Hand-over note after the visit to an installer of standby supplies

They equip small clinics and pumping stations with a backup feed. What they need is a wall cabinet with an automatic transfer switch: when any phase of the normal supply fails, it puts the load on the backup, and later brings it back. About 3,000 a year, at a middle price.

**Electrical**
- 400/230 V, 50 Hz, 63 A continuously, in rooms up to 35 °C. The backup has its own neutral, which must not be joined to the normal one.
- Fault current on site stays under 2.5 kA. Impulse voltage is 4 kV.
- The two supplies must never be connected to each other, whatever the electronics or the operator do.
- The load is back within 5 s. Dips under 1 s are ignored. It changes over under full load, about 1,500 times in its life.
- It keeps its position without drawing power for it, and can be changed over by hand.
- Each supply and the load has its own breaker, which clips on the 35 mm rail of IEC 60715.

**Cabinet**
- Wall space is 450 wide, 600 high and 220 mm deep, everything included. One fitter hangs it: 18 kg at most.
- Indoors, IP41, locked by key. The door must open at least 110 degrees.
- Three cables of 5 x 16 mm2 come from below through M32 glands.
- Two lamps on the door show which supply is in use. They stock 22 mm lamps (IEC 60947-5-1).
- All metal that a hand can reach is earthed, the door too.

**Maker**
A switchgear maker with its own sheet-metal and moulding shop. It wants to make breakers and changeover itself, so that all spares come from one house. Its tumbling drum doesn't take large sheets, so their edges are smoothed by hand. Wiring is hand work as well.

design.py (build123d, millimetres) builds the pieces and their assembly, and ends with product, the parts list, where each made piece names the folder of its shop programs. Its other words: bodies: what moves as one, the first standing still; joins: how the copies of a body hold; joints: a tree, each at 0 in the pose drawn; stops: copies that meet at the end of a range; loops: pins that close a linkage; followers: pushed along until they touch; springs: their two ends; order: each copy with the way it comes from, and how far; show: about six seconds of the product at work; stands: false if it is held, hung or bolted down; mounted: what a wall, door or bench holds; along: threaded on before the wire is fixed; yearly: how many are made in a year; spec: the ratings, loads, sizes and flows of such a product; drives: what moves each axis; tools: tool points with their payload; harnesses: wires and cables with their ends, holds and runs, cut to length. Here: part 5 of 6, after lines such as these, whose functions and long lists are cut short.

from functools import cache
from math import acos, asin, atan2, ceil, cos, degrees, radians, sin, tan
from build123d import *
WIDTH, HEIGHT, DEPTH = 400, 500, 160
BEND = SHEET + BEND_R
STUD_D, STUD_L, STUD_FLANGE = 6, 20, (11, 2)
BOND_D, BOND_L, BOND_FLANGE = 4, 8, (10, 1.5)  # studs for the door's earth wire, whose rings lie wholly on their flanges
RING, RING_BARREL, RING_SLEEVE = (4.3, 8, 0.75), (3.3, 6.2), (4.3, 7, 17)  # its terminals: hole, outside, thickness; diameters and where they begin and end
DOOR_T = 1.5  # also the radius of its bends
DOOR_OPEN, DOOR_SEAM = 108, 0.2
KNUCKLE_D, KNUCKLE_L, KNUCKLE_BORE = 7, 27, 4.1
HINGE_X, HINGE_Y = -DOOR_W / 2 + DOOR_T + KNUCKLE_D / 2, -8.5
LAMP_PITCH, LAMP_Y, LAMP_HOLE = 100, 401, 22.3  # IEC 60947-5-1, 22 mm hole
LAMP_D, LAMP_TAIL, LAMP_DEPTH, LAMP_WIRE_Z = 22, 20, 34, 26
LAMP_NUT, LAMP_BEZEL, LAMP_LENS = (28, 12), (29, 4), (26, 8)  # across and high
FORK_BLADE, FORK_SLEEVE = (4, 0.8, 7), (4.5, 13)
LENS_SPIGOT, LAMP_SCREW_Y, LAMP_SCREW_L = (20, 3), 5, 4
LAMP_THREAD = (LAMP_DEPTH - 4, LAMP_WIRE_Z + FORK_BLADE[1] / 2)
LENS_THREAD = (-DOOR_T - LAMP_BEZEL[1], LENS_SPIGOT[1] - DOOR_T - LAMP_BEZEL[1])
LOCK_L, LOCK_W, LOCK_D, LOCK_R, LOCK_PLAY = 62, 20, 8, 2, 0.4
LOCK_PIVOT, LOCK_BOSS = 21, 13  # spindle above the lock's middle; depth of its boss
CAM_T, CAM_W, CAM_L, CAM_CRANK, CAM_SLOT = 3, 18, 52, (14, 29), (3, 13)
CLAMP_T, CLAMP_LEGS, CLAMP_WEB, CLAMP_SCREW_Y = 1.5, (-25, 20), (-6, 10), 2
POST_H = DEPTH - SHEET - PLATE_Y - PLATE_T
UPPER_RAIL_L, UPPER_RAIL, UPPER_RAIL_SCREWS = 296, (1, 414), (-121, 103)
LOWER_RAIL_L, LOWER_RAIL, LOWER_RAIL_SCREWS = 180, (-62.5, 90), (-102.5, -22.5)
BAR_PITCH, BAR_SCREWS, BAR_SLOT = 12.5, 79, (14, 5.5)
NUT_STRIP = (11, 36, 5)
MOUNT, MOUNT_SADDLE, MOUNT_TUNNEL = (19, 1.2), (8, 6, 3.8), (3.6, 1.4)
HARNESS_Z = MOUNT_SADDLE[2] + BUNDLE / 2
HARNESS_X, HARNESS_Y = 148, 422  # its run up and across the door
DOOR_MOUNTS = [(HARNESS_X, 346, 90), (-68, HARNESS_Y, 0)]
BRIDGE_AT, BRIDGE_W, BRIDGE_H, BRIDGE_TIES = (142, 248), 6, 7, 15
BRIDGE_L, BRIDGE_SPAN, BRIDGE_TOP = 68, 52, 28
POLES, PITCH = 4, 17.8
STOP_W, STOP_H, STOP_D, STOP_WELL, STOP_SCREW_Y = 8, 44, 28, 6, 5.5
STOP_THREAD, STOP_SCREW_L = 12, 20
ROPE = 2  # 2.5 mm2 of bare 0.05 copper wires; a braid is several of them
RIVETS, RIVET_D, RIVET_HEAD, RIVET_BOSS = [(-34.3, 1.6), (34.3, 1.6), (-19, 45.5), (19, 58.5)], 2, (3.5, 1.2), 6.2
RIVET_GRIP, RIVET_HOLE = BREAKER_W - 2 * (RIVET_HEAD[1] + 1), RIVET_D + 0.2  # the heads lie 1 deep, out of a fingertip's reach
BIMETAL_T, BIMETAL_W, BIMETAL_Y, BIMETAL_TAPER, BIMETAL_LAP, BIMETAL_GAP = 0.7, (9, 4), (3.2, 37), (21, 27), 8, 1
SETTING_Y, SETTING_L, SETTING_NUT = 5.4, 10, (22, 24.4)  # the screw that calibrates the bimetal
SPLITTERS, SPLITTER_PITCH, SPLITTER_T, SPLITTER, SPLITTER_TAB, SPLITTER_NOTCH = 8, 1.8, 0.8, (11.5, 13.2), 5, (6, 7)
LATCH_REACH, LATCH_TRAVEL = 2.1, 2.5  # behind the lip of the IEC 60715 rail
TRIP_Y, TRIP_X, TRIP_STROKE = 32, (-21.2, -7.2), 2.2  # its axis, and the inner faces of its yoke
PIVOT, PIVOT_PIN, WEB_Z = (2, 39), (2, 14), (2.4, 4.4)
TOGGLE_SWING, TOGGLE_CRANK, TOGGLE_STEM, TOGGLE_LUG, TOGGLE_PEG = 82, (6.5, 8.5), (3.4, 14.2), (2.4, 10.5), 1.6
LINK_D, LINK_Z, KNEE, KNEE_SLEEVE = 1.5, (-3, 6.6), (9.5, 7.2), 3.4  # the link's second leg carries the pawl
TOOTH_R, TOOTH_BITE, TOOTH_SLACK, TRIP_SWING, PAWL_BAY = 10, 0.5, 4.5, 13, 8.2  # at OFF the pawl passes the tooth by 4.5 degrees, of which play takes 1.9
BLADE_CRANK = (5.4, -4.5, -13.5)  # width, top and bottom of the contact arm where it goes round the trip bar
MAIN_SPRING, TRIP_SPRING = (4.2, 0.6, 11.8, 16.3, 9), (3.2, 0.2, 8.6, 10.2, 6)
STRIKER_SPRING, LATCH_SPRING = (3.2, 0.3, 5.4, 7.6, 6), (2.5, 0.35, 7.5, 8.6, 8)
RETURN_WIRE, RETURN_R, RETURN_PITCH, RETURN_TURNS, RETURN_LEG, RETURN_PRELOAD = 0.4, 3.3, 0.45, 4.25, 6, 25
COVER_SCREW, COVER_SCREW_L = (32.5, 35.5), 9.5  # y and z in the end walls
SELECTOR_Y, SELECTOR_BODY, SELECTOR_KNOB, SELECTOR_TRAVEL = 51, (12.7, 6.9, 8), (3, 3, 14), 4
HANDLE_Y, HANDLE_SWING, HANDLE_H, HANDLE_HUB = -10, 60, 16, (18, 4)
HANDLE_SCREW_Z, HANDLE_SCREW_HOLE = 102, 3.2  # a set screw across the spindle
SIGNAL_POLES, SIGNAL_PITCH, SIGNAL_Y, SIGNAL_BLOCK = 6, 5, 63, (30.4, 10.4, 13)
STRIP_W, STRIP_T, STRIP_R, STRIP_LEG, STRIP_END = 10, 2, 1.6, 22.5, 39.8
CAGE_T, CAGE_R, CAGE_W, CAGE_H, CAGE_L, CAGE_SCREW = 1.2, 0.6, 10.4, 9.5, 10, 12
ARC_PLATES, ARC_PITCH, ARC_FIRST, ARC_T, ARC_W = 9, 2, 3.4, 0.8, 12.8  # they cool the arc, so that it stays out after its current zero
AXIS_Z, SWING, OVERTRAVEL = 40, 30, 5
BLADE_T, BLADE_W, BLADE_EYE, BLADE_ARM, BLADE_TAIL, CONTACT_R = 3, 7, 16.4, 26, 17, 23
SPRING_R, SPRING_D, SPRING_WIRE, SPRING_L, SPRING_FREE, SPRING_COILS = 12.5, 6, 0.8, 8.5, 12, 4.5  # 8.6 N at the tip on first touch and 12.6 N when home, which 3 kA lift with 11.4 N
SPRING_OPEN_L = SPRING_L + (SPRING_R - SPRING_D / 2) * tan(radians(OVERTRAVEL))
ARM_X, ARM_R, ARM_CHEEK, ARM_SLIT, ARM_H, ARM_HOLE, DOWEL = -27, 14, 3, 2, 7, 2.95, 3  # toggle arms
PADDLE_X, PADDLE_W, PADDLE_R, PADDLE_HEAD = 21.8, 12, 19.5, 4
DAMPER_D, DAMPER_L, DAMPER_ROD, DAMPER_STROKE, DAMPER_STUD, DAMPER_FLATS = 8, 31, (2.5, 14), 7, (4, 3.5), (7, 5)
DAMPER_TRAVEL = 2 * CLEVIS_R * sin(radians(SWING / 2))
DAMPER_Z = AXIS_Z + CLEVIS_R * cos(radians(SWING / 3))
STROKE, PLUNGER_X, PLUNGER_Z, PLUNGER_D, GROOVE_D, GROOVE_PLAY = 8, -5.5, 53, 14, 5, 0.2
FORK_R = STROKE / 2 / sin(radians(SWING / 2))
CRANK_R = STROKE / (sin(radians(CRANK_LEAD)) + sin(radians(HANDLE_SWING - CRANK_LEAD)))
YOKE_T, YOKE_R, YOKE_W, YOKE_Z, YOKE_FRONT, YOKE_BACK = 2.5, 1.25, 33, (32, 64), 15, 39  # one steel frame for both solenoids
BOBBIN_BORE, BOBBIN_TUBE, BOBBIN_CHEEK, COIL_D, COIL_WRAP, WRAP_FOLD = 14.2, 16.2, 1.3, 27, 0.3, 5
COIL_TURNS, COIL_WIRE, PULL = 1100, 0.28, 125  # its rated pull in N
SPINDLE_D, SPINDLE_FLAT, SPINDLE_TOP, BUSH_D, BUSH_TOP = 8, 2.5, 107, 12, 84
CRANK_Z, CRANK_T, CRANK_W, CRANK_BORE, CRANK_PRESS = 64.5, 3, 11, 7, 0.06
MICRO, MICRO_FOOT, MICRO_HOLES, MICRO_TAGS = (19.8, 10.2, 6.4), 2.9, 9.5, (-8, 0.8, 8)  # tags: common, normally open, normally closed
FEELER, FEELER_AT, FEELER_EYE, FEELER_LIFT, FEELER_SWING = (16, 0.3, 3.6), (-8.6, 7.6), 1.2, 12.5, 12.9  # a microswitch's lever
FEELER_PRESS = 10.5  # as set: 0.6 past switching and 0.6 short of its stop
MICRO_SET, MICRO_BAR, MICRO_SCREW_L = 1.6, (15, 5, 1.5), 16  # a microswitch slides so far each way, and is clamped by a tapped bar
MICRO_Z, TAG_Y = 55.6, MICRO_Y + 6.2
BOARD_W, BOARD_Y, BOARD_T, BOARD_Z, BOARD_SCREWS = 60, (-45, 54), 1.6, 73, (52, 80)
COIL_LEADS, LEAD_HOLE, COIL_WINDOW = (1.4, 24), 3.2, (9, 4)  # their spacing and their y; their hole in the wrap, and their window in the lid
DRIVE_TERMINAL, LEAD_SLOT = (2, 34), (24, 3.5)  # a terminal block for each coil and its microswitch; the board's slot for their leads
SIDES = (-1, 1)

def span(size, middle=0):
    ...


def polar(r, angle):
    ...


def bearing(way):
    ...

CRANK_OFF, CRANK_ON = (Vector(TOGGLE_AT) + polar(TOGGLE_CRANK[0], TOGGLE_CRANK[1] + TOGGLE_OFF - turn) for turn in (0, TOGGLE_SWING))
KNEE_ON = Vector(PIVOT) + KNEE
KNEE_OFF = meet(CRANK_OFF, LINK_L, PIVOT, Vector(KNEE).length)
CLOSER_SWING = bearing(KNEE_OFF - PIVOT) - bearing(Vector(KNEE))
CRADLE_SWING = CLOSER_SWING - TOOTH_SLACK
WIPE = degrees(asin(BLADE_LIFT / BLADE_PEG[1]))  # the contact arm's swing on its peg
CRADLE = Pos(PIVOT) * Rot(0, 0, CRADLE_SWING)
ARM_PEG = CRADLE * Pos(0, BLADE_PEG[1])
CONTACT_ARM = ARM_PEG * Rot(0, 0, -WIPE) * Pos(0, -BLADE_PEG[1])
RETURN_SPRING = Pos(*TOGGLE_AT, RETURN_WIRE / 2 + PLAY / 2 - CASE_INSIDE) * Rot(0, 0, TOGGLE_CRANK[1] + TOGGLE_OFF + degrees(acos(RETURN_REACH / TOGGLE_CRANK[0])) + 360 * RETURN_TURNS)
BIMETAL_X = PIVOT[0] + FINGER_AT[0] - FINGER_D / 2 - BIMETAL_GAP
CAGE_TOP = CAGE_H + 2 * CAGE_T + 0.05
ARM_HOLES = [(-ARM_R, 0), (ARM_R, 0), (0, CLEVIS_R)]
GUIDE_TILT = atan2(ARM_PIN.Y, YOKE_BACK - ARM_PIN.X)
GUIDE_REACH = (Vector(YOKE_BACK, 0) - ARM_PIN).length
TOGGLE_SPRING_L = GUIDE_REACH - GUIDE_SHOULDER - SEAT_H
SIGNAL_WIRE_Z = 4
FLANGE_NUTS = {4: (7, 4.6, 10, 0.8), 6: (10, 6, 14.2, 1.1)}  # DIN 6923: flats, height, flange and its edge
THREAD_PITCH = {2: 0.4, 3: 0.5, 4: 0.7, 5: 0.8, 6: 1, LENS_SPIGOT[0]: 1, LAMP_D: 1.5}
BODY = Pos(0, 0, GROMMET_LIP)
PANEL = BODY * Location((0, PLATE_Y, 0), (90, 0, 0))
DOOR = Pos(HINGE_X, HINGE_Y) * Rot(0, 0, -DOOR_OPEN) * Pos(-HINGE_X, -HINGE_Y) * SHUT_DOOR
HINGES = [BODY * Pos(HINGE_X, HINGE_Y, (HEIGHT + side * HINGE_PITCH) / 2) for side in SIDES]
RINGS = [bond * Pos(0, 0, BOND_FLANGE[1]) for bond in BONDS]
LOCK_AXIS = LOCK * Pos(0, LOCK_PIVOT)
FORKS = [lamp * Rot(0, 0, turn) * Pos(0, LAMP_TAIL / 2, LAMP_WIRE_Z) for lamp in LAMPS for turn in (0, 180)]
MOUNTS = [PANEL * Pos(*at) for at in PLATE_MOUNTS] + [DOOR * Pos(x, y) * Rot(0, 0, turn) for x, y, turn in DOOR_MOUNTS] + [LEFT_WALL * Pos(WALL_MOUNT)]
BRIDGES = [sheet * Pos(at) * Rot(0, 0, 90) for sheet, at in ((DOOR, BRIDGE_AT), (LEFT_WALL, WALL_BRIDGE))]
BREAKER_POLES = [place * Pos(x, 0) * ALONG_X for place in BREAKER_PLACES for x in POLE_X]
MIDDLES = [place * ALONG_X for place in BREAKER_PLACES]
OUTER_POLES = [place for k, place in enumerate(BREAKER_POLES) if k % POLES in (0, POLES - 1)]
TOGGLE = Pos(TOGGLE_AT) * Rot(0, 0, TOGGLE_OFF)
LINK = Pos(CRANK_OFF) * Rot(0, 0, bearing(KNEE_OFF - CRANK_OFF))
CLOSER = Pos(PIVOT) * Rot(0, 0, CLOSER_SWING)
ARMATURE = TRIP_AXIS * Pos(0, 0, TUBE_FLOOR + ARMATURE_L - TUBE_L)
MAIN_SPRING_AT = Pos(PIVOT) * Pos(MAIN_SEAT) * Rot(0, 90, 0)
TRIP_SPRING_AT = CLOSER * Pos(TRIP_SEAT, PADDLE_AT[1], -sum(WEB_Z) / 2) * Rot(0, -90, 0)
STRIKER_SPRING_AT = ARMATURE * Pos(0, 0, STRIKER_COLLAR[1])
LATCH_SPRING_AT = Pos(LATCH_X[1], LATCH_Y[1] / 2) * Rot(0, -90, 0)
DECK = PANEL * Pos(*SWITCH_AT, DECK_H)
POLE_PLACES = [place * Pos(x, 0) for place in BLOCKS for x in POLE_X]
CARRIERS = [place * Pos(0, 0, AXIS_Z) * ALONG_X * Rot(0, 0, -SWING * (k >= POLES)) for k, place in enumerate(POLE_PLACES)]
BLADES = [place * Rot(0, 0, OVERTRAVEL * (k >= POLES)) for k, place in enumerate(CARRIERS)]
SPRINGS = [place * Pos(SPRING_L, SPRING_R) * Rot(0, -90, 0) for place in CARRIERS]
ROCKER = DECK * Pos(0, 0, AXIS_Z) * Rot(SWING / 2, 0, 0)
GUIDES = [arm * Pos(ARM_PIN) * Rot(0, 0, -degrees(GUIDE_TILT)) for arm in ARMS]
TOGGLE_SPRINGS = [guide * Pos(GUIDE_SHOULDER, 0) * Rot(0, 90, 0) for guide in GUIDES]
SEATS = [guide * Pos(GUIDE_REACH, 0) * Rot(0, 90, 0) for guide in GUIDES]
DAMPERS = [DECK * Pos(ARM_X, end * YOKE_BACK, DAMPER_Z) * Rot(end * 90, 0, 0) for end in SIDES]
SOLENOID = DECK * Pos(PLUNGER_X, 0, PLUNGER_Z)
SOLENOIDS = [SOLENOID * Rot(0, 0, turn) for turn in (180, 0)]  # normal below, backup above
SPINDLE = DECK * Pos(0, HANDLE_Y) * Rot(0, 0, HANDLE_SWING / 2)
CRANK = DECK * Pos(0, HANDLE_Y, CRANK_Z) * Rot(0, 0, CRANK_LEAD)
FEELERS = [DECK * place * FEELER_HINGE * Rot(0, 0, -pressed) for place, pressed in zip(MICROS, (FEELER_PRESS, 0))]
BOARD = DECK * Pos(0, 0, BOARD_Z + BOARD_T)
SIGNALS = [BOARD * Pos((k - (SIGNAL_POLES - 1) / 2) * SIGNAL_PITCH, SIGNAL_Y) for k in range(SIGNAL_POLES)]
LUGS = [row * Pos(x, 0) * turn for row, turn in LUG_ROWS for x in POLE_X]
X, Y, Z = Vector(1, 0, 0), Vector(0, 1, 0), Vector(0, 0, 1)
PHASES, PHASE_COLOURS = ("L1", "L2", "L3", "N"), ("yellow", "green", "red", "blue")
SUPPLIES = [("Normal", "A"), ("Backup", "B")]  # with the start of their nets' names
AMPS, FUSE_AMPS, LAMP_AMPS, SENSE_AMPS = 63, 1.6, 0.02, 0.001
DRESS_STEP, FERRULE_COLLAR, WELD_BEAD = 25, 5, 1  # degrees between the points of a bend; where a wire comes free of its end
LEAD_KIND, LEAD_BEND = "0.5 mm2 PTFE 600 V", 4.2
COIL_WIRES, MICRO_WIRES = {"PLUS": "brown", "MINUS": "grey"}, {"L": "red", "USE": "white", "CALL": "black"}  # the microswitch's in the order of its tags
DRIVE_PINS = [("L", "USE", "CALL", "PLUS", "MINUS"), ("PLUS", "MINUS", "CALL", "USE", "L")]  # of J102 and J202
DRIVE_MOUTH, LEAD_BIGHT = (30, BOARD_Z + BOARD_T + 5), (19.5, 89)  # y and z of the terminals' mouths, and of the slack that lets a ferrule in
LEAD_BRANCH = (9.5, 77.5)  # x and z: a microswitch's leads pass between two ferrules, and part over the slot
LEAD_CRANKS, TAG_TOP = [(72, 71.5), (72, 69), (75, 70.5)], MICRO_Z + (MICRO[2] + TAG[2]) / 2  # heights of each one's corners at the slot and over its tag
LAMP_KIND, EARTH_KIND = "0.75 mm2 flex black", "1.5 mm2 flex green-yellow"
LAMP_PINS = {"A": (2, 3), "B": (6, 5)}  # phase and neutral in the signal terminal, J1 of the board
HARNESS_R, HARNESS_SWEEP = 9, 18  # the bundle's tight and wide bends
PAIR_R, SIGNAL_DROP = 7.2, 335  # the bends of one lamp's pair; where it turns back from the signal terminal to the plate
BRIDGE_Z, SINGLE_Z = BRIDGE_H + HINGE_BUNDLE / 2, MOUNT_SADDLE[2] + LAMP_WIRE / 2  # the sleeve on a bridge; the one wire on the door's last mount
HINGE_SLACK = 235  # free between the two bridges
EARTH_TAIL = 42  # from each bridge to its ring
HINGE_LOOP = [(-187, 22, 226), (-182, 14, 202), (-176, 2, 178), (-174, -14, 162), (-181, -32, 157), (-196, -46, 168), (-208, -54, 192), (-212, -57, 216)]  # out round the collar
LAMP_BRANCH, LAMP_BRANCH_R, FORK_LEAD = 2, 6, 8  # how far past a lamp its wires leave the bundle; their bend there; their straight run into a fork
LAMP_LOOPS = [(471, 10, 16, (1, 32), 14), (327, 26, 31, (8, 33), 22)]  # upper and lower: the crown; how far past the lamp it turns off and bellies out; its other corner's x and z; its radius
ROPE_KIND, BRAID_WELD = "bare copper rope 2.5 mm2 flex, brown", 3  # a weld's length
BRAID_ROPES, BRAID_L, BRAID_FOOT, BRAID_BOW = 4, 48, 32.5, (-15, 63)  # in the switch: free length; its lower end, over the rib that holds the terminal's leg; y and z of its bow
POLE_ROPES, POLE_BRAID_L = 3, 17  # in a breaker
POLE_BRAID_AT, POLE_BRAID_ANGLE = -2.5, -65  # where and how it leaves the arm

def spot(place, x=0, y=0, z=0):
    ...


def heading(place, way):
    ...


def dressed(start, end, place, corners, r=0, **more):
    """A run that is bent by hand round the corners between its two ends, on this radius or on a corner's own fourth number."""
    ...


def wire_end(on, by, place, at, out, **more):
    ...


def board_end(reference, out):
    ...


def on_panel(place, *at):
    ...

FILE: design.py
def drive_leads(n):
    """A coil's two leads and its microswitch's three. Lid and board go over them; then they make a slack bight into their screw terminal."""
    (name, net), side, tags = SUPPLIES[n], SIDES[n], f"Microswitch tags-{n + 1}"
    (x, _), (mouth, level), (bight, top), slot = DRIVE_TERMINAL, DRIVE_MOUTH, LEAD_BIGHT, side * COIL_LEADS[1]
    slack = [(x, side * (mouth - FERRULE_COLLAR), level), (x, side * bight, level), (x, side * bight, top)]
    coil, rise = (PLUNGER_X, slot, PLUNGER_Z + COIL_D / 2 + COIL_WRAP), (LEAD_BRANCH[0], slot)
    ends = {"board": board_end(f"J{n + 1}02", -side * Y), "coil": wire_end(f"Solenoid coil-{n + 1}", "lead", DECK, coil, Z, row=heading(DECK, side * X), pitch=COIL_LEADS[0])}
    runs = [dressed("board", "coil", DECK, [*slack, (PLUNGER_X, slot, top), coil], LEAD_BEND), dressed("board", "branch", DECK, [*slack, (*rise, top), (*rise, LEAD_BRANCH[1])], LEAD_BEND)]
    for wire, along, (under, over) in zip(MICRO_WIRES, MICRO_TAGS, LEAD_CRANKS):
        tag = (PADDLE_X - along, side * TAG_Y)
        ends[wire] = wire_end(tags, "solder", DECK, (*tag, TAG_TOP), Z, after=tags)
        runs.append(dressed("branch", wire, DECK, [(*rise, LEAD_BRANCH[1]), (*rise, under), (*tag, over), (*tag, TAG_TOP + WELD_BEAD)], LEAD_BEND))
    far = {**{wire: f"coil.{pin}" for pin, wire in enumerate(COIL_WIRES, 1)}, **{wire: f"{wire}.1" for wire in MICRO_WIRES}}
    return {"name": f"{name} drive", "after": "Board screw-1", "ends": ends, "holds": {"branch": {"at": spot(DECK, *rise, LEAD_BRANCH[1]), "along": heading(DECK, Z)}}, "runs": runs,
            "wires": [[f"{net}_{wire}", f"board.{pin}", far[wire], f"{LEAD_KIND} {(COIL_WIRES | MICRO_WIRES)[wire]}", FUSE_AMPS] for pin, wire in enumerate(DRIVE_PINS[n], 1)]}


def tied(on, place, z):
    return {"tie": on, "at": spot(place, z=z), "along": heading(place, X)}


def lamp_loop(k, hold, start):
    """A lamp wire's service loop, from a hold on the run across the door to its fork."""
    lamp, lower = divmod(k, 2)
    x, up = -SIDES[lamp] * LAMP_PITCH / 2, -SIDES[lower]
    crown, off, belly, (beyond, high), r = LAMP_LOOPS[lower]
    fork = LAMP_Y + up * (LAMP_TAIL / 2 + FORK_SLEEVE[1])
    return dressed(hold, f"fork {k + 1}", DOOR, [start, (x - off, *start[1:], LAMP_BRANCH_R), (x - belly, crown, HARNESS_Z), (x + beyond, crown, high),
                                                 (x, fork + up * FORK_LEAD, LAMP_WIRE_Z), (x, fork, LAMP_WIRE_Z)], r)


def signal_pair(net):
    """The end and the run of one lamp's two wires, from the signal terminal back to the plate."""
    mouths = {str(pin): on_panel(SIGNALS[pin - 1], 0, SIGNAL_BLOCK[1] / 2, SIGNAL_WIRE_Z) for pin in LAMP_PINS[net]}
    at, mount = sum(mouths.values(), Vector()) / 2, on_panel(MOUNTS[0], 0, 0, HARNESS_Z)
    return (wire_end("Signal terminal-1", "ferrule", PANEL, at, Y, pins={pin: spot(PANEL, *mouth) for pin, mouth in mouths.items()}),
            dressed(f"signal {net}", "mount 1", PANEL, [at + Y * FERRULE_COLLAR, (at.X, SIGNAL_DROP, at.Z), (at.X, mount.Y, mount.Z), mount], PAIR_R))


def body_runs():
    """Across the plate behind the normal supply's wires, forward along the left wall, and down to its bridge."""
    first, second, _, _, wall = [on_panel(place, 0, 0, HARNESS_Z) for place in MOUNTS]
    bridge = on_panel(BRIDGES[1], BRIDGE_TIES / 2, 0, BRIDGE_Z)
    return [dressed("mount 1", "mount 2", PANEL, [first, second], cover="ties"),
            dressed("mount 2", "mount 5", PANEL, [second, second - X * MOUNT_SADDLE[0], (wall.X, wall.Y, second.Z), wall], HARNESS_R, cover="ties"),
            dressed("mount 5", "wall high", PANEL, [wall, (wall.X, wall.Y, bridge.Z), bridge + Y * BRIDGE_TIES, bridge], HARNESS_SWEEP, cover="ties")]


def door_runs():
    """From the bridge up beside the gasket, across over the lamps, and to each of their terminals."""
    (x, y), (_, riser, _), (last, _, _) = BRIDGE_AT, *DOOR_MOUNTS
    backup, normal = [(branch, HARNESS_Y, HARNESS_Z) for branch in span(LAMP_PITCH, -LAMP_BRANCH)]
    third, fourth = (HARNESS_X, riser, HARNESS_Z), (last, HARNESS_Y, SINGLE_Z)
    return [dressed("door high", "mount 3", DOOR, [(x, y + BRIDGE_TIES / 2, BRIDGE_Z), (x, y + BRIDGE_TIES, BRIDGE_Z), (HARNESS_X, y + BRIDGE_SPAN, HARNESS_Z), third], HARNESS_R, cover="ties"),
            dressed("mount 3", "normal", DOOR, [third, (HARNESS_X, HARNESS_Y, HARNESS_Z), normal], HARNESS_SWEEP, cover="ties"),
            dressed("normal", "backup", DOOR, [normal, backup], cover="ties"),
            dressed("backup", "mount 4", DOOR, [backup, fourth]),
            lamp_loop(0, "normal", normal), lamp_loop(1, "normal", normal), lamp_loop(2, "backup", backup), lamp_loop(3, "mount 4", fourth)]


def door_harness():
    """Four lamp wires and the door's earth wire. They cross to the door in a sleeved loop that hangs beside the hinges' axis, between two welded bridges with two ties each."""
    pairs = {net: signal_pair(net) for net in LAMP_PINS}
    lamp_wires = [(f"{net}_{wire}", f"signal {net}.{pin}") for net, pins in LAMP_PINS.items() for wire, pin in zip(("USE", "N"), pins)]
    return {
        "name": "Door",
        "ends": {**{f"signal {net}": end for net, (end, _) in pairs.items()},
                 **{f"fork {k + 1}": wire_end(f"Lamp body-{k // 2 + 1}", "fork", place, (0, FORK_SLEEVE[1], 0), Y, drawn=f"Fork terminal-{k + 1}") for k, place in enumerate(FORKS)},
                 **{f"ring {k}": wire_end(f"Bond stud-{k}", "ring M4", place, (RING_SLEEVE[2], 0, RING_BARREL[0] / 2), X, drawn=f"Ring terminal-{k}") for k, place in enumerate(RINGS, 1)}},
        "holds": {**{f"mount {k}": tied(f"Tie mount-{k}", place, SINGLE_Z if k == 4 else HARNESS_Z) for k, place in enumerate(MOUNTS, 1)},
                  **{f"{name} {end}": tied(f"Tie bridge-{k}", BRIDGES[k - 1] * Pos(x, 0), BRIDGE_Z) for k, name in enumerate(("door", "wall"), 1) for x, end in zip(span(BRIDGE_TIES), ("low", "high"))},
                  **{name: {"at": spot(DOOR, x, HARNESS_Y, HARNESS_Z), "along": heading(DOOR, X)} for name, x in zip(("backup", "normal"), span(LAMP_PITCH, -LAMP_BRANCH))}},
        "runs": [*[run for _, run in pairs.values()], *body_runs(),
                 {"via": ["wall high", BRIDGE_TIES, "wall low", HINGE_SLACK, *[spot(BODY, *p) for p in HINGE_LOOP], "door low", BRIDGE_TIES, "door high"], "cover": "sleeve"},
                 ["ring 1", EARTH_TAIL, "wall high"], ["door high", EARTH_TAIL, "ring 2"], *door_runs()],
        "wires": [*[[net, pin, f"fork {k}.1", LAMP_KIND, LAMP_AMPS] for k, (net, pin) in enumerate(lamp_wires, 1)], ["PE", "ring 1.1", "ring 2.1", EARTH_KIND]]}


def braid(name, after, moving, fixed, way, ropes, **lay):
    return {"name": name, "after": after, "ends": {"moving": moving, "fixed": fixed}, "runs": [{"via": ["moving", *way, "fixed"], **lay}],
            "cables": [{"kind": ROPE_KIND, "d": ROPE, "from": "moving", "to": "fixed", "amps": AMPS / ropes}] * ropes}


def switch_braid(n, k):
    """10 mm2, flat, from the top of the blade's tail to low on the terminal's leg, so that it flexes in one wide bow; as the contact closes, its slack rolls onto the leg."""
    pole = (k + 1, 2 * POLES - k)[n]
    blade, place, contact, terminal = BLADES[pole - 1], POLE_PLACES[pole - 1], f"Moving contact-{pole}", f"Braid terminal-{pole}"
    return braid(f"{SUPPLIES[n][0]} switch braid {PHASES[k]}", f"@braid terminal {pole}",
                 wire_end(contact, "weld", blade, (WELD_BEAD - BRAID_WELD, BLADE_TAIL + ROPE / 2, 0), -X, row=heading(blade, Z), after=contact),
                 wire_end(terminal, "weld", place, (0, (STRIP_T + ROPE) / 2 - STRIP_LEG, BRAID_FOOT + BRAID_WELD - WELD_BEAD), Z, row=heading(blade, Z), after=terminal),
                 [BRAID_L, spot(place, 0, *BRAID_BOW)], BRAID_ROPES, cover="bonded")


def pole_braid(k, name):
    """7.5 mm2, bunched so that it passes between closing arm and pawl: from beside the contact arm's pivot, where it hardly moves, to the bimetal."""
    pole, arm, bimetal = BREAKER_POLES[k - 1], f"Contact arm-{k}", f"Bimetal-{k}"
    return braid(f"{name.capitalize()} breaker braid {PHASES[(k - 1) % POLES]}", f"@contact arm {k}",
                 wire_end(arm, "weld", pole * CONTACT_ARM, (BLADE_CRANK[0], POLE_BRAID_AT, 0), polar(1, POLE_BRAID_ANGLE), row=heading(pole, Z), after=arm),
                 wire_end(bimetal, "weld", pole, (BIMETAL_X - BIMETAL_T - ROPE / 2, BIMETAL_TAPER[0], 0), Y, row=heading(pole, Z), after=bimetal), [POLE_BRAID_L], POLE_ROPES)


# ---------------------------------------------------------------- product

def named(piece, count, first=1):
    return [f"{piece}-{k}" for k in range(first, first + count)]


def made(folder, material, finish, **more):
    return {"folder": folder, "material": material, "finish": finish, **more}


def bought(name, material, finish, grams, **more):
    return {"bought": name, "material": material, "finish": finish, "grams": grams, **more}


def thread(d, zs, at=(0, 0), male=False):
    return {"male": male, "d": d, "pitch": THREAD_PITCH[d], "from": [*at, zs[0]], "to": [*at, zs[1]]}


def put(names, way=None, travel=30):
    step = {"put": [names] if isinstance(names, str) else names}
    return {**step, "from": list(way), "travel": travel} if way else step


def group(name, steps, way, travel):
    return [{"group": name, "steps": steps}, put("@" + name, way, travel)]


def hinge(name, on, moves, place, axis, limits, **more):
    return {"name": name, "type": "hinge", "on": on, "moves": moves, "at": spot(place), "axis": heading(place, axis), "range": limits, **more}


def slide(name, on, moves, place, axis, limits, **more):
    return {**hinge(name, on, moves, place, axis, limits, **more), "type": "slide"}


GREY, WHITE, CREAM, YELLOW_ZINC = "#d4d5d6 paint", "#e4e4ec plastic", "#d9cfb0 plastic", "#bdb88e zinc steel"
IVORY, BLUE = "#ece9e2 plastic", "#1f64ad plastic"
STEEL, NYLON = "steel DC01", "PA6-GF30 V0"
LOCK_UNIT = "cabinet lever lock 62 x 20, quarter turn, keyed"
LAMP_UNIT = "signal lamp 22 mm, LED, 230 V AC 20 mA, side screw terminals"
MICRO_UNIT = "subminiature microswitch with lever, 20 x 10, 250 V 10 A, solder"
DAMPER_UNIT = "miniature hydraulic shock absorber 8 x 31, stroke 7, 2 J, single orifice, 250 N at 0.3 m/s, spring return, stud M4"
SELECTOR_UNIT = "slide switch DPDT 250 V 3 A, 4 mm travel, lever 14"
SIGNAL_UNIT = "screw terminal block, 6 poles, pcb 5.00 mm, 13 high, 300 V 10 A"
FRONT, BACK, UP, DOWN = (0, -1, 0), (0, 1, 0), (0, 0, 1), (0, 0, -1)
INSIDE, OUTSIDE = heading(DOOR, Z), heading(DOOR, -Z)
EIGHT, TWELVE, SIX = range(1, 2 * POLES + 1), range(1, len(BREAKER_POLES) + 1), range(1, len(OUTER_POLES) + 1)
CIRCUITS = {1: "normal", 2: "backup", 3: "load"}
POLES_OF = {b: TWELVE[POLES * (b - 1):POLES * b] for b in CIRCUITS}
POLE_CIRCUITS = [(k, name) for b, name in CIRCUITS.items() for k in POLES_OF[b]]
LEFT, RIGHT = (-1, 0, 0), (1, 0, 0)
CORNER = Vector(HINGE_X + WIDTH / 2 - BEND, BEND - HINGE_Y)  # the door's flange stops on the body's rounded corner
DOOR_MOST = round(180 - degrees(asin((BEND + DOOR_T + KNUCKLE_D / 2) / CORNER.length) + atan2(CORNER.X, CORNER.Y)), 1)
SLEEVE_NAMES = [f"{colour} sleeve-{row}" for row in EIGHT for colour in ("Yellow", "Green", "Red", "Blue")]
SPRING_NAMES = named("Contact spring", POLES) + named("Open contact spring", POLES)
RAILS = ["Upper rail-1", "Upper rail-1", "Lower rail-1"]


def pole_steps(k):
    """Arc chute and fixed contact of one pole."""
    place = POLE_PLACES[k - 1]
    return [
        *group(f"arc chute {k}", [put(f"Arc liner-{2 * k - 1}"), put(named("Arc plate", ARC_PLATES, ARC_PLATES * (k - 1) + 1), heading(place, X), 5), put(f"Arc liner-{2 * k}", heading(place, X), 5)], FRONT, 60),
        *group(f"fixed contact {k}", [put(f"Fixed contact-{k}"), put(f"Contact tip-{k}", heading(place, -Y), 5), put(f"Terminal cage-{k}", heading(place, Y), 20), put(f"Terminal screw-{k}", FRONT, 15)], FRONT, 60)]


def braid_terminal_steps(k):
    """It is welded to its blade's braid outside the housing, and follows the shaft in."""
    return group(f"braid terminal {k}", [put(f"Braid terminal-{k}"), put(f"Terminal cage-{k + 8}", heading(POLE_PLACES[k - 1], -Y), 20), put(f"Terminal screw-{k + 8}", FRONT, 15)], FRONT, 60)


def carrier_steps(k):
    side = heading(CARRIERS[k - 1], Z)
    return group(f"carrier {k}", [
        put(f"Carrier-{k}"), *group(f"moving contact {k}", [put(f"Moving contact-{k}"), put(f"Contact tip-{k + 8}", heading(BLADES[k - 1], X), 5)], side, 15),
        put(SPRING_NAMES[k - 1], side, 15), put(f"Spacer-{k}", side, 15)], heading(CARRIERS[k - 1], -Z), 80)


def solenoid_steps(k):
    """Coil and back plate go onto the frame, whose tabs are then staked. A jig keeps the toggle spring squeezed on its greased guide until that is pinned to the rocker."""
    out, inward = heading(SOLENOIDS[k - 1], Y), heading(SOLENOIDS[k - 1], -Y)
    wound = [{"put": [f"{piece}-{k}"], "in_place": "wound"} for piece in ("Solenoid coil", "Coil wrap")]
    toggle = [put(f"Toggle guide-{k}"), *[put(f"{piece}-{k}", heading(GUIDES[k - 1], X), 30) for piece in ("Toggle spring", "Spring seat")]]
    return [*group(f"coil {k}", [put(f"Bobbin-{k}"), *wound], out, 35),
            *group(f"back plate {k}", [put(f"Back plate-{k}"), put(f"Core-{k}", inward, 10), put([f"Damper-{k}", f"Damper rod-{k}"], inward, 10),
                                       *group(f"toggle {k}", toggle, heading(GUIDES[k - 1], -X), 10)], out, 45)]


def each(piece, count, k):
    """The copies of a piece that the k-th unit has so many of."""
    return named(piece, count, count * (k - 1) + 1)


def breaker_pole_steps(k):
    """Both current paths are brazed up first; then all is laid into the shell from the cover's side. Tooth and pawl get a dab of PFPE grease."""
    def at(*pieces):
        return [f"{piece}-{k}" for piece in pieces]

    def laid(name, *steps):
        return group(f"{name} {k}", list(steps), RIGHT, 20)

    pole = BREAKER_POLES[k - 1]
    cages, screws, cheeks = each("Terminal cage", 2, k + len(EIGHT)), each("Breaker screw", 2, k), each("Chute cheek", 2, k)
    latch = [put(f"{piece}-{n}", RIGHT, 15) for n in SIX if OUTER_POLES[n - 1] is pole for piece in ("Rail latch", "Latch spring")]
    return [
        put(at("Breaker shell")), put(each("Breaker pin", 2, k), RIGHT, 15),
        *laid("splitter stack", put(cheeks[0]), put(each("Splitter plate", SPLITTERS, k), RIGHT, 5), put(cheeks[1], RIGHT, 5)),
        *laid("magnetic trip", put(at("Arc horn")), put(f"Contact tip-{k + 16}", UP, 5), put(at("Trip coil"), FRONT, 10), put(at("Coil terminal"), BACK, 10), put(at("Trip yoke"), FRONT, 20),
              *group(f"armature {k}", [put(at("Armature")), put(at("Striker"), UP, 10), put(at("Striker spring"), UP, 10), put(at("Coil former"), DOWN, 20), put(at("Trip core"), UP, 10)], DOWN, 20),
              put(cages[0], DOWN, 15), put(screws[0], FRONT, 15)),
        *laid("thermal trip", put(at("Bimetal terminal")), put(at("Bimetal"), DOWN, 5), put(at("Arc runner"), DOWN, 5), put(cages[1], UP, 15), put(screws[1], FRONT, 15)),
        *laid("setting screw", put(at("Setting nut")), put(at("Setting screw"), UP, 10)),
        put(at("Return spring"), RIGHT, 20), put(at("Breaker toggle"), RIGHT, 20),
        *laid("closing arm", put(at("Closing arm")), put(at("Trip spring"), heading(pole * CLOSER, -X), 5)),
        *laid("contact arm", put(at("Contact arm")), put(at("Main spring"), UP, 5)),
        *[put(at(piece), RIGHT, 20) for piece in ("Cradle", "Trip pawl", "Toggle link")], *latch, put(at("Breaker cover"), RIGHT, 15)]


def breaker_steps(b):
    """The trip bar is stood in the first pole's pawl; the other poles are threaded over it one by one, and then riveted."""
    way, first, second = (RIGHT, 2 * b - 1, 2 * b) if b > 1 else (LEFT, 2, 1)
    start, *others = POLES_OF[b]
    steps = [*breaker_pole_steps(start), put(f"Trip bar-{b}", RIGHT, 25), *[step for k in others for step in group(f"breaker pole {k}", breaker_pole_steps(k), RIGHT, 60)],
             put(each("Breaker rivet", len(RIVETS), b), RIGHT, 80), put(f"Side plug-{2 * b - 1}", LEFT, 5), put(f"Side plug-{2 * b}", RIGHT, 5),
             put(f"Tie bar-{b}", heading(MIDDLES[b - 1] * TOGGLE, Y), 10), put(f"Face foil-{b}", FRONT, 5)]
    return [put(f"End stop-{first}", way, 160), *group(f"breaker {b}", steps, way, 160), put(f"End stop-{second}", way, 80), put(each("End stop screw", 2, b), FRONT, 40)]


def breaker_pole_joints(k, name):
    pole = BREAKER_POLES[k - 1]
    link_swing = TOGGLE_SWING + bearing(KNEE_ON - CRANK_ON) - bearing(KNEE_OFF - CRANK_OFF)
    return [hinge(f"link {k}", f"{name} toggle", f"link {k}", pole * LINK, Z, [0, link_swing]),
            hinge(f"closer {k}", "frame", f"closer {k}", pole * CLOSER, -Z, [0, CLOSER_SWING + 1]),
            hinge(f"cradle {k}", "frame", f"cradle {k}", pole * CRADLE, -Z, [0, CRADLE_SWING + 1]),
            hinge(f"arm {k}", f"cradle {k}", f"arm {k}", pole * ARM_PEG, Z, [0, WIPE + 1.5]),
            slide(f"striker {k}", "frame", f"striker {k}", pole * ARMATURE, Z, [0, TRIP_STROKE], after={f"{name} breaker": TOGGLE_SWING})]


def seated(copy, place, length, first, second):
    return {"copy": copy, "from": [first, spot(place)], "to": [second, spot(place, z=length)]}


def breaker_pole_springs(k, name):
    pole = BREAKER_POLES[k - 1]
    coil = pole * RETURN_SPRING
    return [seated(f"Main spring-{k}", pole * MAIN_SPRING_AT, MAIN_SPRING[2], f"arm {k}", "frame"),
            seated(f"Trip spring-{k}", pole * TRIP_SPRING_AT, TRIP_SPRING[2], f"closer {k}", f"{name} pawls"),
            seated(f"Striker spring-{k}", pole * STRIKER_SPRING_AT, STRIKER_SPRING[2], f"striker {k}", "frame"),
            {"copy": f"Return spring-{k}", "from": ["frame", spot(coil, RETURN_R, RETURN_LEG)],
             "to": [f"{name} toggle", spot(coil * Rot(0, 0, -360 * RETURN_TURNS), RETURN_R, -RETURN_LEG, RETURN_PITCH * RETURN_TURNS)]}]


def lug_steps(k):
    out = heading(LUGS[k], Y)
    return group(f"wire end {k + 1}", [put(f"Lug-{k + 1}"), put(SLEEVE_NAMES[k], out, 12)], out, 22)


product = {
    "name": "Automatic transfer switch cabinet, four-pole, 400 V 63 A",
    "yearly": 3000,
    "pieces": {
        "Shell": made("shell", STEEL, GREY),
        "Roof": made("roof", STEEL, GREY),
        "Floor": made("floor", STEEL, GREY),

        "Plate post": made("plate_post", "mild steel S235", GREY, threads=[thread(6, (POST_H, 0))]),
        "Hinge leaf": made("hinge_leaf", "zinc", "nickel"),
        "Hinge pin": made("hinge_pin", "cold-heading steel C10C", "zinc steel"),
        "Door": made("door", STEEL, GREY),  # masked for coating where the lock's clamp and the legend nuts bear
        "Door knuckle": made("door_knuckle", "mild steel S235", GREY),
        "Tie bridge": made("tie_bridge", STEEL, GREY),
        "Gasket": made("gasket", "foam", "#9b9996 plastic"),
        "Lock clamp": made("lock_clamp", STEEL, "zinc steel"),
        "Lock cam": made("lock_cam", "structural steel S355", "zinc steel"),
        "Legend plate": made("legend_plate", "aluminium 5052-H32", "aluminium"),
        "Mounting plate": made("mounting_plate", STEEL, "#e8540f paint"),
        "Earth bar": made("earth_bar", "brass C260", "brass"),
        "Nut strip": made("nut_strip", "mild steel S235", YELLOW_ZINC, threads=[thread(5, (NUT_STRIP[2], 0), (0, k * BAR_PITCH)) for k in (-1, 0, 1)]),
        "Switch base": made("switch_base", STEEL, "black paint"),
        "Switch cover": made("switch_cover", "PC-ABS V0", WHITE),
        "Handle": made("handle", "PC-ABS V0", WHITE),
        "Pole housing": made("pole_housing", NYLON, CREAM),
        "Pole lid": made("pole_lid", NYLON, "black plastic"),
        "Fixed contact": made("fixed_contact", "copper ETP", "silver-plated"),
        "Braid terminal": made("braid_terminal", "copper ETP", "silver-plated"),
        "Moving contact": made("moving_contact", "copper ETP", "silver-plated"),
        "Contact tip": made("contact_tip", "silver contact AgSnO2", "silver"),
        "Terminal cage": made("terminal_cage", STEEL, "zinc steel", threads=[thread(5, (CAGE_TOP, CAGE_H))]),
        "Arc plate": made("arc_plate", STEEL, "zinc steel"),
        "Arc liner": made("arc_liner", "vulcanised fibre", "#9a3b2e plastic"),
        "Shaft": made("shaft", "steel C45", "zinc steel"),
        "Rocker": made("rocker", NYLON, "#c9b98a plastic"),
        "Carrier": made("carrier", NYLON, "#c9b98a plastic"),
        "Spacer": made("spacer", NYLON, "#c9b98a plastic"),
        "Contact spring": made("contact_spring", "spring steel", "steel"),
        "Open contact spring": made("open_contact_spring", "spring steel", "steel"),  # the same part as the contact spring, at its other fitted length
        "Toggle guide": made("toggle_guide", STEEL, "zinc steel"),
        "Toggle spring": made("toggle_spring", "spring steel", "steel"),
        "Spring seat": made("spring_seat", "sintered steel", "steel"),
        "Drive housing": made("drive_housing", NYLON, CREAM),
        "Drive lid": made("drive_lid", NYLON, "black plastic"),
        "Plunger": made("plunger", "free-cutting steel 11SMnPb30", "nickel"),
        "Core": made("core", "cold-heading steel C10C", "zinc steel", set=True),
        "Yoke": made("yoke", STEEL, "zinc steel", set=True),
        "Yoke liner": made("yoke_liner", "PC V0", "black plastic"),
        "Front plate": made("front_plate", STEEL, "zinc steel"),
        "Back plate": made("back_plate", "structural steel S355", "zinc steel", threads=[thread(DAMPER_STUD[0], span(YOKE_T), (ARM_X, DAMPER_Z))]),
        "Bobbin": made("bobbin", "PBT-GF30 V0", "white plastic"),
        "Solenoid coil": made("solenoid_coil", "copper winding", "copper"),
        "Coil wrap": made("coil_wrap", "insulation winding", "#e3d04a plastic"),
        "Spindle": made("spindle", "free-cutting steel 11SMnPb30", "zinc steel", threads=[
            {"male": False, "d": 3, "pitch": THREAD_PITCH[3], "from": [-SPINDLE_D / 2, 0, HANDLE_SCREW_Z - CRANK_Z], "to": [SPINDLE_D / 2, 0, HANDLE_SCREW_Z - CRANK_Z]}]),
        "Crank": made("crank", "structural steel S355", "zinc steel"),
        "Crank pin": made("crank_pin", "stainless steel 304", "stainless steel", set=True),
        "Microswitch bar": made("microswitch_bar", STEEL, "zinc steel", threads=[thread(2, (MICRO_BAR[2], 0), (x, 0)) for x in span(MICRO_HOLES)]),
        "Control board": made("control_board", "FR4", "green plastic"),
        "Breaker shell": made("breaker_shell", NYLON, IVORY),
        "Breaker cover": made("breaker_cover", NYLON, IVORY),
        "Side plug": made("side_plug", NYLON, IVORY),
        "Face foil": made("face_foil", "PC V0", IVORY),
        "Rail latch": made("rail_latch", "acetal (POM)", IVORY),
        "Breaker toggle": made("breaker_toggle", NYLON, BLUE),
        "Tie bar": made("tie_bar", "PA6 V0", BLUE),
        "Toggle link": made("toggle_link", "stainless steel 304", "stainless steel"),
        "Closing arm": made("closing_arm", "PPS-GF40", "black plastic"),
        "Trip pawl": made("trip_pawl", "PPS-GF40", "#8a5a34 plastic"),
        "Trip bar": made("trip_bar", "pultruded GRP", "#c8d2a4 plastic"),
        "Cradle": made("cradle", "PPS-GF40", "#c9b98a plastic"),
        "Contact arm": made("contact_arm", "copper ETP", "silver-plated"),
        "Arc horn": made("arc_horn", "copper ETP", "copper"),
        "Coil terminal": made("coil_terminal", "copper ETP", "silver-plated"),
        "Bimetal terminal": made("bimetal_terminal", "copper ETP", "silver-plated"),
        "Bimetal": made("bimetal", "bimetal strip steel", "steel"),
        "Arc runner": made("arc_runner", STEEL, "copper"),
        "Splitter plate": made("splitter_plate", STEEL, "zinc steel"),
        "Chute cheek": made("chute_cheek", "vulcanised fibre", "#9a3b2e plastic"),
        "Trip coil": made("trip_coil", "copper ETP", "copper"),
        "Trip yoke": made("trip_yoke", STEEL, "zinc steel"),
        "Coil former": made("coil_former", "PBT-GF30 V0", "white plastic"),
        "Trip core": made("trip_core", "cold-heading steel C10C", "zinc steel"),
        "Armature": made("armature", "cold-heading steel C10C", "nickel"),
        "Striker": made("striker", "brass C260", "brass"),
        **{f"{name} spring": made(f"{name.lower()}_spring", "spring steel", "steel") for name in ("Main", "Trip", "Striker", "Latch", "Return")},

        "Upper rail": bought(f"mounting rail IEC 60715 TH 35-7.5, slotted, cut to {UPPER_RAIL_L}", STEEL, YELLOW_ZINC, 100),
        "Lower rail": bought(f"mounting rail IEC 60715 TH 35-7.5, slotted, cut to {LOWER_RAIL_L}", STEEL, YELLOW_ZINC, 61),
        "End stop": bought("end clamp for 35 mm rail, 8 wide, screw type", "PA6", "#85858a plastic", 9, threads=[thread(3, (STOP_THREAD, 0), (0, STOP_SCREW_Y))]),
        "Lug": bought("crimp blade lug 16 mm2, blade 6 x 1.5", "copper, tinned", "tin", 3),
        **{f"{colour} sleeve": bought(f"insulating sleeve for 16 mm2 lugs, {colour.lower()}", "PVC", f"{shade} plastic", 0.4)
           for colour, shade in (("Yellow", "#e8b012"), ("Green", "#0c8a5c"), ("Red", "#d4142c"), ("Blue", "#2450d0"))},
        "Lock housing": bought(LOCK_UNIT, "zinc", "chrome", 85, threads=[thread(4, (LOCK_D, 0), (0, CLAMP_SCREW_Y))]),
        "Lock lever": bought(LOCK_UNIT, "zinc", "chrome", 40, threads=[thread(5, (LOCK_BOSS + CAM_T - 0.2, LOCK_BOSS - 8))]),
        "Lamp body": bought(LAMP_UNIT, "PA6", "black plastic", 13, threads=[
            thread(LAMP_D, (-DOOR_T, LAMP_NUT[1] + 1), male=True), thread(LENS_SPIGOT[0], LENS_THREAD), *[thread(3, LAMP_THREAD, (0, side * LAMP_SCREW_Y)) for side in SIDES]]),
        "Lamp nut": bought(LAMP_UNIT, "PA6", "black plastic", 3, threads=[thread(LAMP_D, (0, LAMP_NUT[1]))]),
        **{f"{colour} lens": bought(LAMP_UNIT, "PC", f"{colour.lower()} plastic", 3, threads=[thread(LENS_SPIGOT[0], LENS_THREAD, male=True)]) for colour in ("Green", "Red")},
        "Fork terminal": bought("insulated crimp fork terminal, red, 0.5-1.5 mm2", "copper, tinned", "#d4142c plastic", 0.6),
        "Tie mount": bought("adhesive cable tie mount 19 x 19", "PA6", "white plastic", 0.7),
        "Grommet": bought("rubber grommet, blind, for a 32 mm hole, 1.2 mm panel", "rubber", "grey plastic", 4.5),
        "Damper": bought(DAMPER_UNIT, "brass", "nickel", 9, threads=[thread(DAMPER_STUD[0], (0, -DAMPER_STUD[1]), male=True)]),
        "Damper rod": bought(DAMPER_UNIT, "stainless steel 420", "stainless steel", 0.55),
        "Microswitch": bought(MICRO_UNIT, "pbt", "black plastic", 1.3),
        "Microswitch tags": bought(MICRO_UNIT, "brass", "silver-plated", 0.28),
        "Microswitch lever": bought(MICRO_UNIT, "stainless steel 301", "stainless steel", 0.15),
        "LED": bought("red 3 mm LED on a 15 mm spacer, 2 V 2 mA", "PC", "#3a1012 plastic", 0.3),
        "Selector": bought(SELECTOR_UNIT, "zinc steel", "blackened steel", 1.6),
        "Selector knob": bought(SELECTOR_UNIT, "pom", "black plastic", 0.3),
        "Signal terminal": bought(SIGNAL_UNIT, "pa66", "#8fd0a0 plastic", 3),
        "Signal clamp": bought(SIGNAL_UNIT, "brass, tinned", "tin", 0.7),
        "Earth stud": bought("flanged weld stud M6 x 20, flange 11 x 2, steel 4.8, copper plated", "mild steel S235", GREY, 4.7, threads=[thread(STUD_D, (STUD_FLANGE[1], STUD_L), male=True)]),  # the floor's is masked and stays bare
        "Post screw": bought("hexagon flange screw M6 x 12, cross recess, serrated, zinc plated", "steel, class 8", "zinc steel", 6, threads=[thread(6, (0, -12), male=True)]),
        "Earth nut": bought("serrated flange nut M6, class 8, zinc plated, DIN 6923", "steel, class 8", "zinc steel", 3.8, threads=[thread(6, (0, 6))]),
        "Bond stud": bought("flanged weld stud M4 x 8, flange 10 x 1.5, steel 4.8, copper plated", "mild steel S235", "copper plated steel", 1.5, threads=[thread(BOND_D, (BOND_FLANGE[1], BOND_L), male=True)]),
        "Ring terminal": bought("crimp ring terminal M4, red, 0.5-1.5 mm2", "copper, tinned", "tin", 0.64),
        **{name: bought("serrated flange nut M4, class 8, zinc plated", "steel, class 8", "zinc steel", 1.46, threads=[thread(4, (0, FLANGE_NUTS[4][1]))]) for name in ("Hinge nut", "Bond nut")},
        "Cover screw": bought("countersunk tapping screw ISO 7050 ST2.9 x 9.5", "steel", "zinc steel", 0.4, threads=[{"male": True, "d": 2.9, "pitch": -1.1, "from": [0, 0, -1.35], "to": [0, 0, -COVER_SCREW_L]}]),
        "Screw cap": bought("self-adhesive screw cap 13 x 0.5, white", "PVC", "white plastic", 0.09),
        "Handle screw": bought("nylon set screw M3 x 10, hexagon socket", "pa66", "white plastic", 0.08, threads=[thread(3, (0, -SETTING_L), male=True)]),  # needs no earth
        "Hinge screw": {"bought": "ISO10642 M4x10", "finish": "zinc steel"},
        "Plate screw": {"bought": "ISO7045 M4x6", "finish": YELLOW_ZINC},
        "Earth screw": {"bought": "ISO7045 M5x8", "finish": YELLOW_ZINC},
        **{name: {"bought": size} for name, size in {
            "Legend screw": "ISO7045 M3x8", "Legend nut": "ISO4032 M3", "Clamp screw": "ISO7045 M4x8", "Cam screw": "ISO4017 M5x10", "End stop screw": "ISO7045 M3x20",
            "Cam washer": "ISO7089 M5", "Lamp screw": "ISO7045 M3x4", "Terminal screw": "ISO7045 M5x12", "Column screw": "ISO7045 M4x40", "Frame screw": "ISO7045 M4x8", "Frame nut": "CLINCH M4",
            "Clinch nut": "CLINCH M4", "Plate nut": "CLINCH M4", "Bar nut": "CLINCH M5", "Deck screw": "TAPPING 2.9x9.5", "Lid screw": "TAPPING 2.9x9.5", "Board screw": "TAPPING 2.9x9.5",
            "Microswitch screw": "ISO7045 M2x16", "Arm pin": "ISO2338 3x8", "Spindle clip": "DIN6799 6", "Breaker pin": "ISO2338 2x14", "Breaker screw": "ISO7045 M5x12",
            "Setting screw": "ISO4026 M3x10", "Setting nut": "ISO4032 M3", "Breaker rivet": f"RIVET {RIVET_D}x{RIVET_GRIP:g}"}.items()},
    },
    "bodies": {
        "frame": ["Shell-1"],
        "door": ["Door-1", "Gasket-1", *named("Door knuckle", 2), "Earth stud-2", "Bond stud-2", "Ring terminal-2", "Bond nut-2", "Lock housing-1", "Lock clamp-1", "Clamp screw-1", *named("Lamp body", 2), *named("Lamp nut", 2),
                 "Green lens-1", "Red lens-1", *named("Fork terminal", 4), *named("Lamp screw", 4), *named("Legend plate", 2), *named("Legend screw", 4), *named("Legend nut", 4),
                 "Tie bridge-1", *named("Tie mount", 2, 3)],
        "lock": ["Lock lever-1", "Lock cam-1", "Cam washer-1", "Cam screw-1"],
        **{f"{name} toggle": [*each("Breaker toggle", POLES, b), f"Tie bar-{b}"] for b, name in CIRCUITS.items()},
        **{f"{name} pawls": [*each("Trip pawl", POLES, b), f"Trip bar-{b}"] for b, name in CIRCUITS.items()},
        **{f"{body} {k}": [f"{piece}-{k}" for piece in pieces] for k in TWELVE for body, *pieces in (
            ("link", "Toggle link"), ("closer", "Closing arm", "Trip spring"), ("cradle", "Cradle"), ("arm", "Contact arm"), ("striker", "Armature", "Striker"))},
        **{f"latch {n}": [f"Rail latch-{n}"] for n in SIX},
        "plunger": ["Plunger-1"],
        "rocker": ["Shaft-1", "Rocker-1", *named("Carrier", 8), *named("Spacer", 8), *named("Arm pin", len(ARM_HOLES)), *SPRING_NAMES],
        "handle": ["Handle-1", "Handle screw-1", "Spindle-1", "Spindle clip-1", "Crank-1", "Crank pin-1"],
        **{f"contact {k}": [f"Moving contact-{k}", f"Contact tip-{k + 8}"] for k in EIGHT},
        **{f"{body} {k}": [f"{piece}-{k}"] for k in (1, 2) for body, piece in (("guide", "Toggle guide"), ("spring seat", "Spring seat"), ("damper", "Damper rod"), ("feeler", "Microswitch lever"))},
        "selector": ["Selector knob-1"],
    },
    "joints": [
        hinge("door", "frame", "door", HINGES[0], -Z, [-DOOR_OPEN, DOOR_MOST - DOOR_OPEN], holds_by="hand"),
        hinge("lock", "door", "lock", LOCK_AXIS, -Z, [0, 90], holds_by=["Lock housing-1", "Lock lever-1"]),
        *[hinge(f"{name} breaker", "frame", f"{name} toggle", MIDDLES[b - 1] * TOGGLE, -Z, [0, TOGGLE_SWING]) for b, name in CIRCUITS.items()],
        *[joint for pole in POLE_CIRCUITS for joint in breaker_pole_joints(*pole)],
        *[hinge(f"{name} trip", f"closer {k}", f"{name} pawls", BREAKER_POLES[k - 1] * CLOSER * Pos(*KNEE, sum(WEB_Z) / 2), Z, [0, TRIP_SWING]) for k, name in POLE_CIRCUITS[::POLES]],
        *[slide(f"latch {n}", "frame", f"latch {n}", OUTER_POLES[n - 1] * LATCH_SPRING_AT, Z, [0, LATCH_TRAVEL]) for n in SIX],
        slide("transfer", "frame", "plunger", SOLENOID, Y, [0, STROKE]),
        hinge("rocker", "frame", "rocker", ROCKER, -X, [0, SWING]),
        hinge("handle", "frame", "handle", SPINDLE * Pos(0, 0, BOARD_Z), -Z, [0, HANDLE_SWING]),
        *[hinge(f"contact {k}", "rocker", f"contact {k}", CARRIERS[k - 1], Z, [0, OVERTRAVEL] if k <= POLES else [-OVERTRAVEL, 0]) for k in EIGHT],
        *[hinge(f"guide {k}", "rocker", f"guide {k}", GUIDES[k - 1], Z, [0, SWING + 2 * degrees(GUIDE_TILT)]) for k in (1, 2)],
        *[slide(f"spring seat {k}", f"guide {k}", f"spring seat {k}", SEATS[k - 1], -Z, [0, GUIDE_REACH + ARM_R - YOKE_BACK]) for k in (1, 2)],
        *[slide(f"damper {k}", "frame", f"damper {k}", DAMPERS[k - 1] * Pos(0, 0, DAMPER_L), -Z, list(span(DAMPER_STROKE, end * DAMPER_TRAVEL / 2))) for k, end in enumerate(SIDES, 1)],
        hinge("normal limit", "frame", "feeler 1", FEELERS[0], -Z, [-FEELER_PRESS, FEELER_SWING - FEELER_PRESS]),
        hinge("backup limit", "frame", "feeler 2", FEELERS[1], -Z, [0, FEELER_SWING]),
        slide("selector", "frame", "selector", BOARD * Pos(0, SELECTOR_Y, SELECTOR_BODY[2]), -X, [0, SELECTOR_TRAVEL], holds_by=["Selector-1", "Selector knob-1"]),
    ],
    "stops": [
        {"joint": "door", "at": -DOOR_OPEN, "between": ["Gasket-1", "Shell-1"]},
        # The door has no stay: 28 N at its edge against this stop bend the hinges.
        {"joint": "door", "at": DOOR_MOST - DOOR_OPEN, "between": ["Door-1", "Shell-1"]},
        {"joint": "transfer", "at": 0, "between": ["Plunger-1", "Core-1"]},
        {"joint": "transfer", "at": STROKE, "between": ["Plunger-1", "Core-2"]},
        *[{"joint": f"{name} breaker", "at": at, "between": [f"Breaker toggle-{k}", f"Breaker shell-{k}"]} for k, name in POLE_CIRCUITS[::POLES] for at in (0, TOGGLE_SWING)],
        *[{"joint": f"striker {k}", "at": at, "between": [f"{piece}-{k}" for piece in pair]} for k in TWELVE for at, *pair in ((0, "Armature", "Coil former"), (TRIP_STROKE, "Striker", "Trip core"))],
        *[{"joint": f"latch {n}", "at": at, "between": [f"Rail latch-{n}", f"Breaker shell-{BREAKER_POLES.index(OUTER_POLES[n - 1]) + 1}"]} for n in SIX for at in (0, LATCH_TRAVEL)],
    ],
    "loops": [
        {"between": ["plunger", "rocker"], "type": "slot", "at": spot(ROCKER, PLUNGER_X, 0, FORK_R), "axis": heading(DECK, X), "along": heading(DECK, Z)},
        {"between": ["plunger", "handle"], "type": "slot", "at": spot(CRANK, -CRANK_R, 0, -6), "axis": heading(DECK, Z), "along": heading(DECK, X)},
        *[{"between": [f"guide {k}", "frame"], "type": "slot", "at": spot(SEATS[k - 1]), "axis": heading(DECK, X), "along": heading(GUIDES[k - 1], X)} for k in (1, 2)],
        *[{"between": [f"link {k}", f"closer {k}"], "at": spot(pole * CLOSER, *KNEE), "axis": heading(pole, Z)} for k, pole in enumerate(BREAKER_POLES, 1)],
    ],
    "followers": [
        *[{"joint": f"contact {k}", "between": [f"Contact tip-{k + 8}", f"Contact tip-{k}"], "toward": 1} for k in EIGHT],
        *[{"joint": f"spring seat {k}", "between": [f"Spring seat-{k}", f"Back plate-{k}"], "toward": -1} for k in (1, 2)],
        *[{"joint": f"damper {k}", "between": [f"Damper rod-{k}", "Arm pin-3"], "toward": -1} for k in (1, 2)],
        {"joint": "normal limit", "between": ["Microswitch lever-1", "Rocker-1"], "toward": -1},
        {"joint": "backup limit", "between": ["Microswitch lever-2", "Rocker-1"], "toward": -1},
        *[{"joint": f"{name} trip", "between": [f"Trip bar-{b}", *each("Striker", POLES, b)], "toward": -1} for b, name in CIRCUITS.items()],
        *[{"joint": f"cradle {k}", "between": [f"Cradle-{k}", f"Trip pawl-{k}"], "toward": -1} for k in TWELVE],
        *[{"joint": f"arm {k}", "between": [f"Contact arm-{k}", f"Contact tip-{k + 16}"], "toward": -1} for k in TWELVE],
    ],
    "springs": [
        *[seated(SPRING_NAMES[k - 1], SPRINGS[k - 1], SPRING_L if k <= POLES else SPRING_OPEN_L, "rocker", f"contact {k}") for k in EIGHT],
        *[seated(f"Toggle spring-{k}", TOGGLE_SPRINGS[k - 1], TOGGLE_SPRING_L, f"guide {k}", f"spring seat {k}") for k in (1, 2)],
        *[spring for pole in POLE_CIRCUITS for spring in breaker_pole_springs(*pole)],
        *[seated(f"Latch spring-{n}", OUTER_POLES[n - 1] * LATCH_SPRING_AT, LATCH_SPRING[2], f"latch {n}", "frame") for n in SIX],
    ],
    # 10,700 ampere-turns pull the 14 mm plunger with 175 N where the contacts part, and 270 N over the last millimetre. It is rated for a warm coil at 190 V, the least at which the board calls it.
    # The toggle springs hold it back most where the contacts part: 85 N, and 100 to 115 N with friction. The dampers set its speed.
    "drives": [{"joint": "transfer", "by": ["Solenoid coil-2", "Plunger-1"], "rated": PULL, "peak": 170, "speed": 400, "brake": False}],
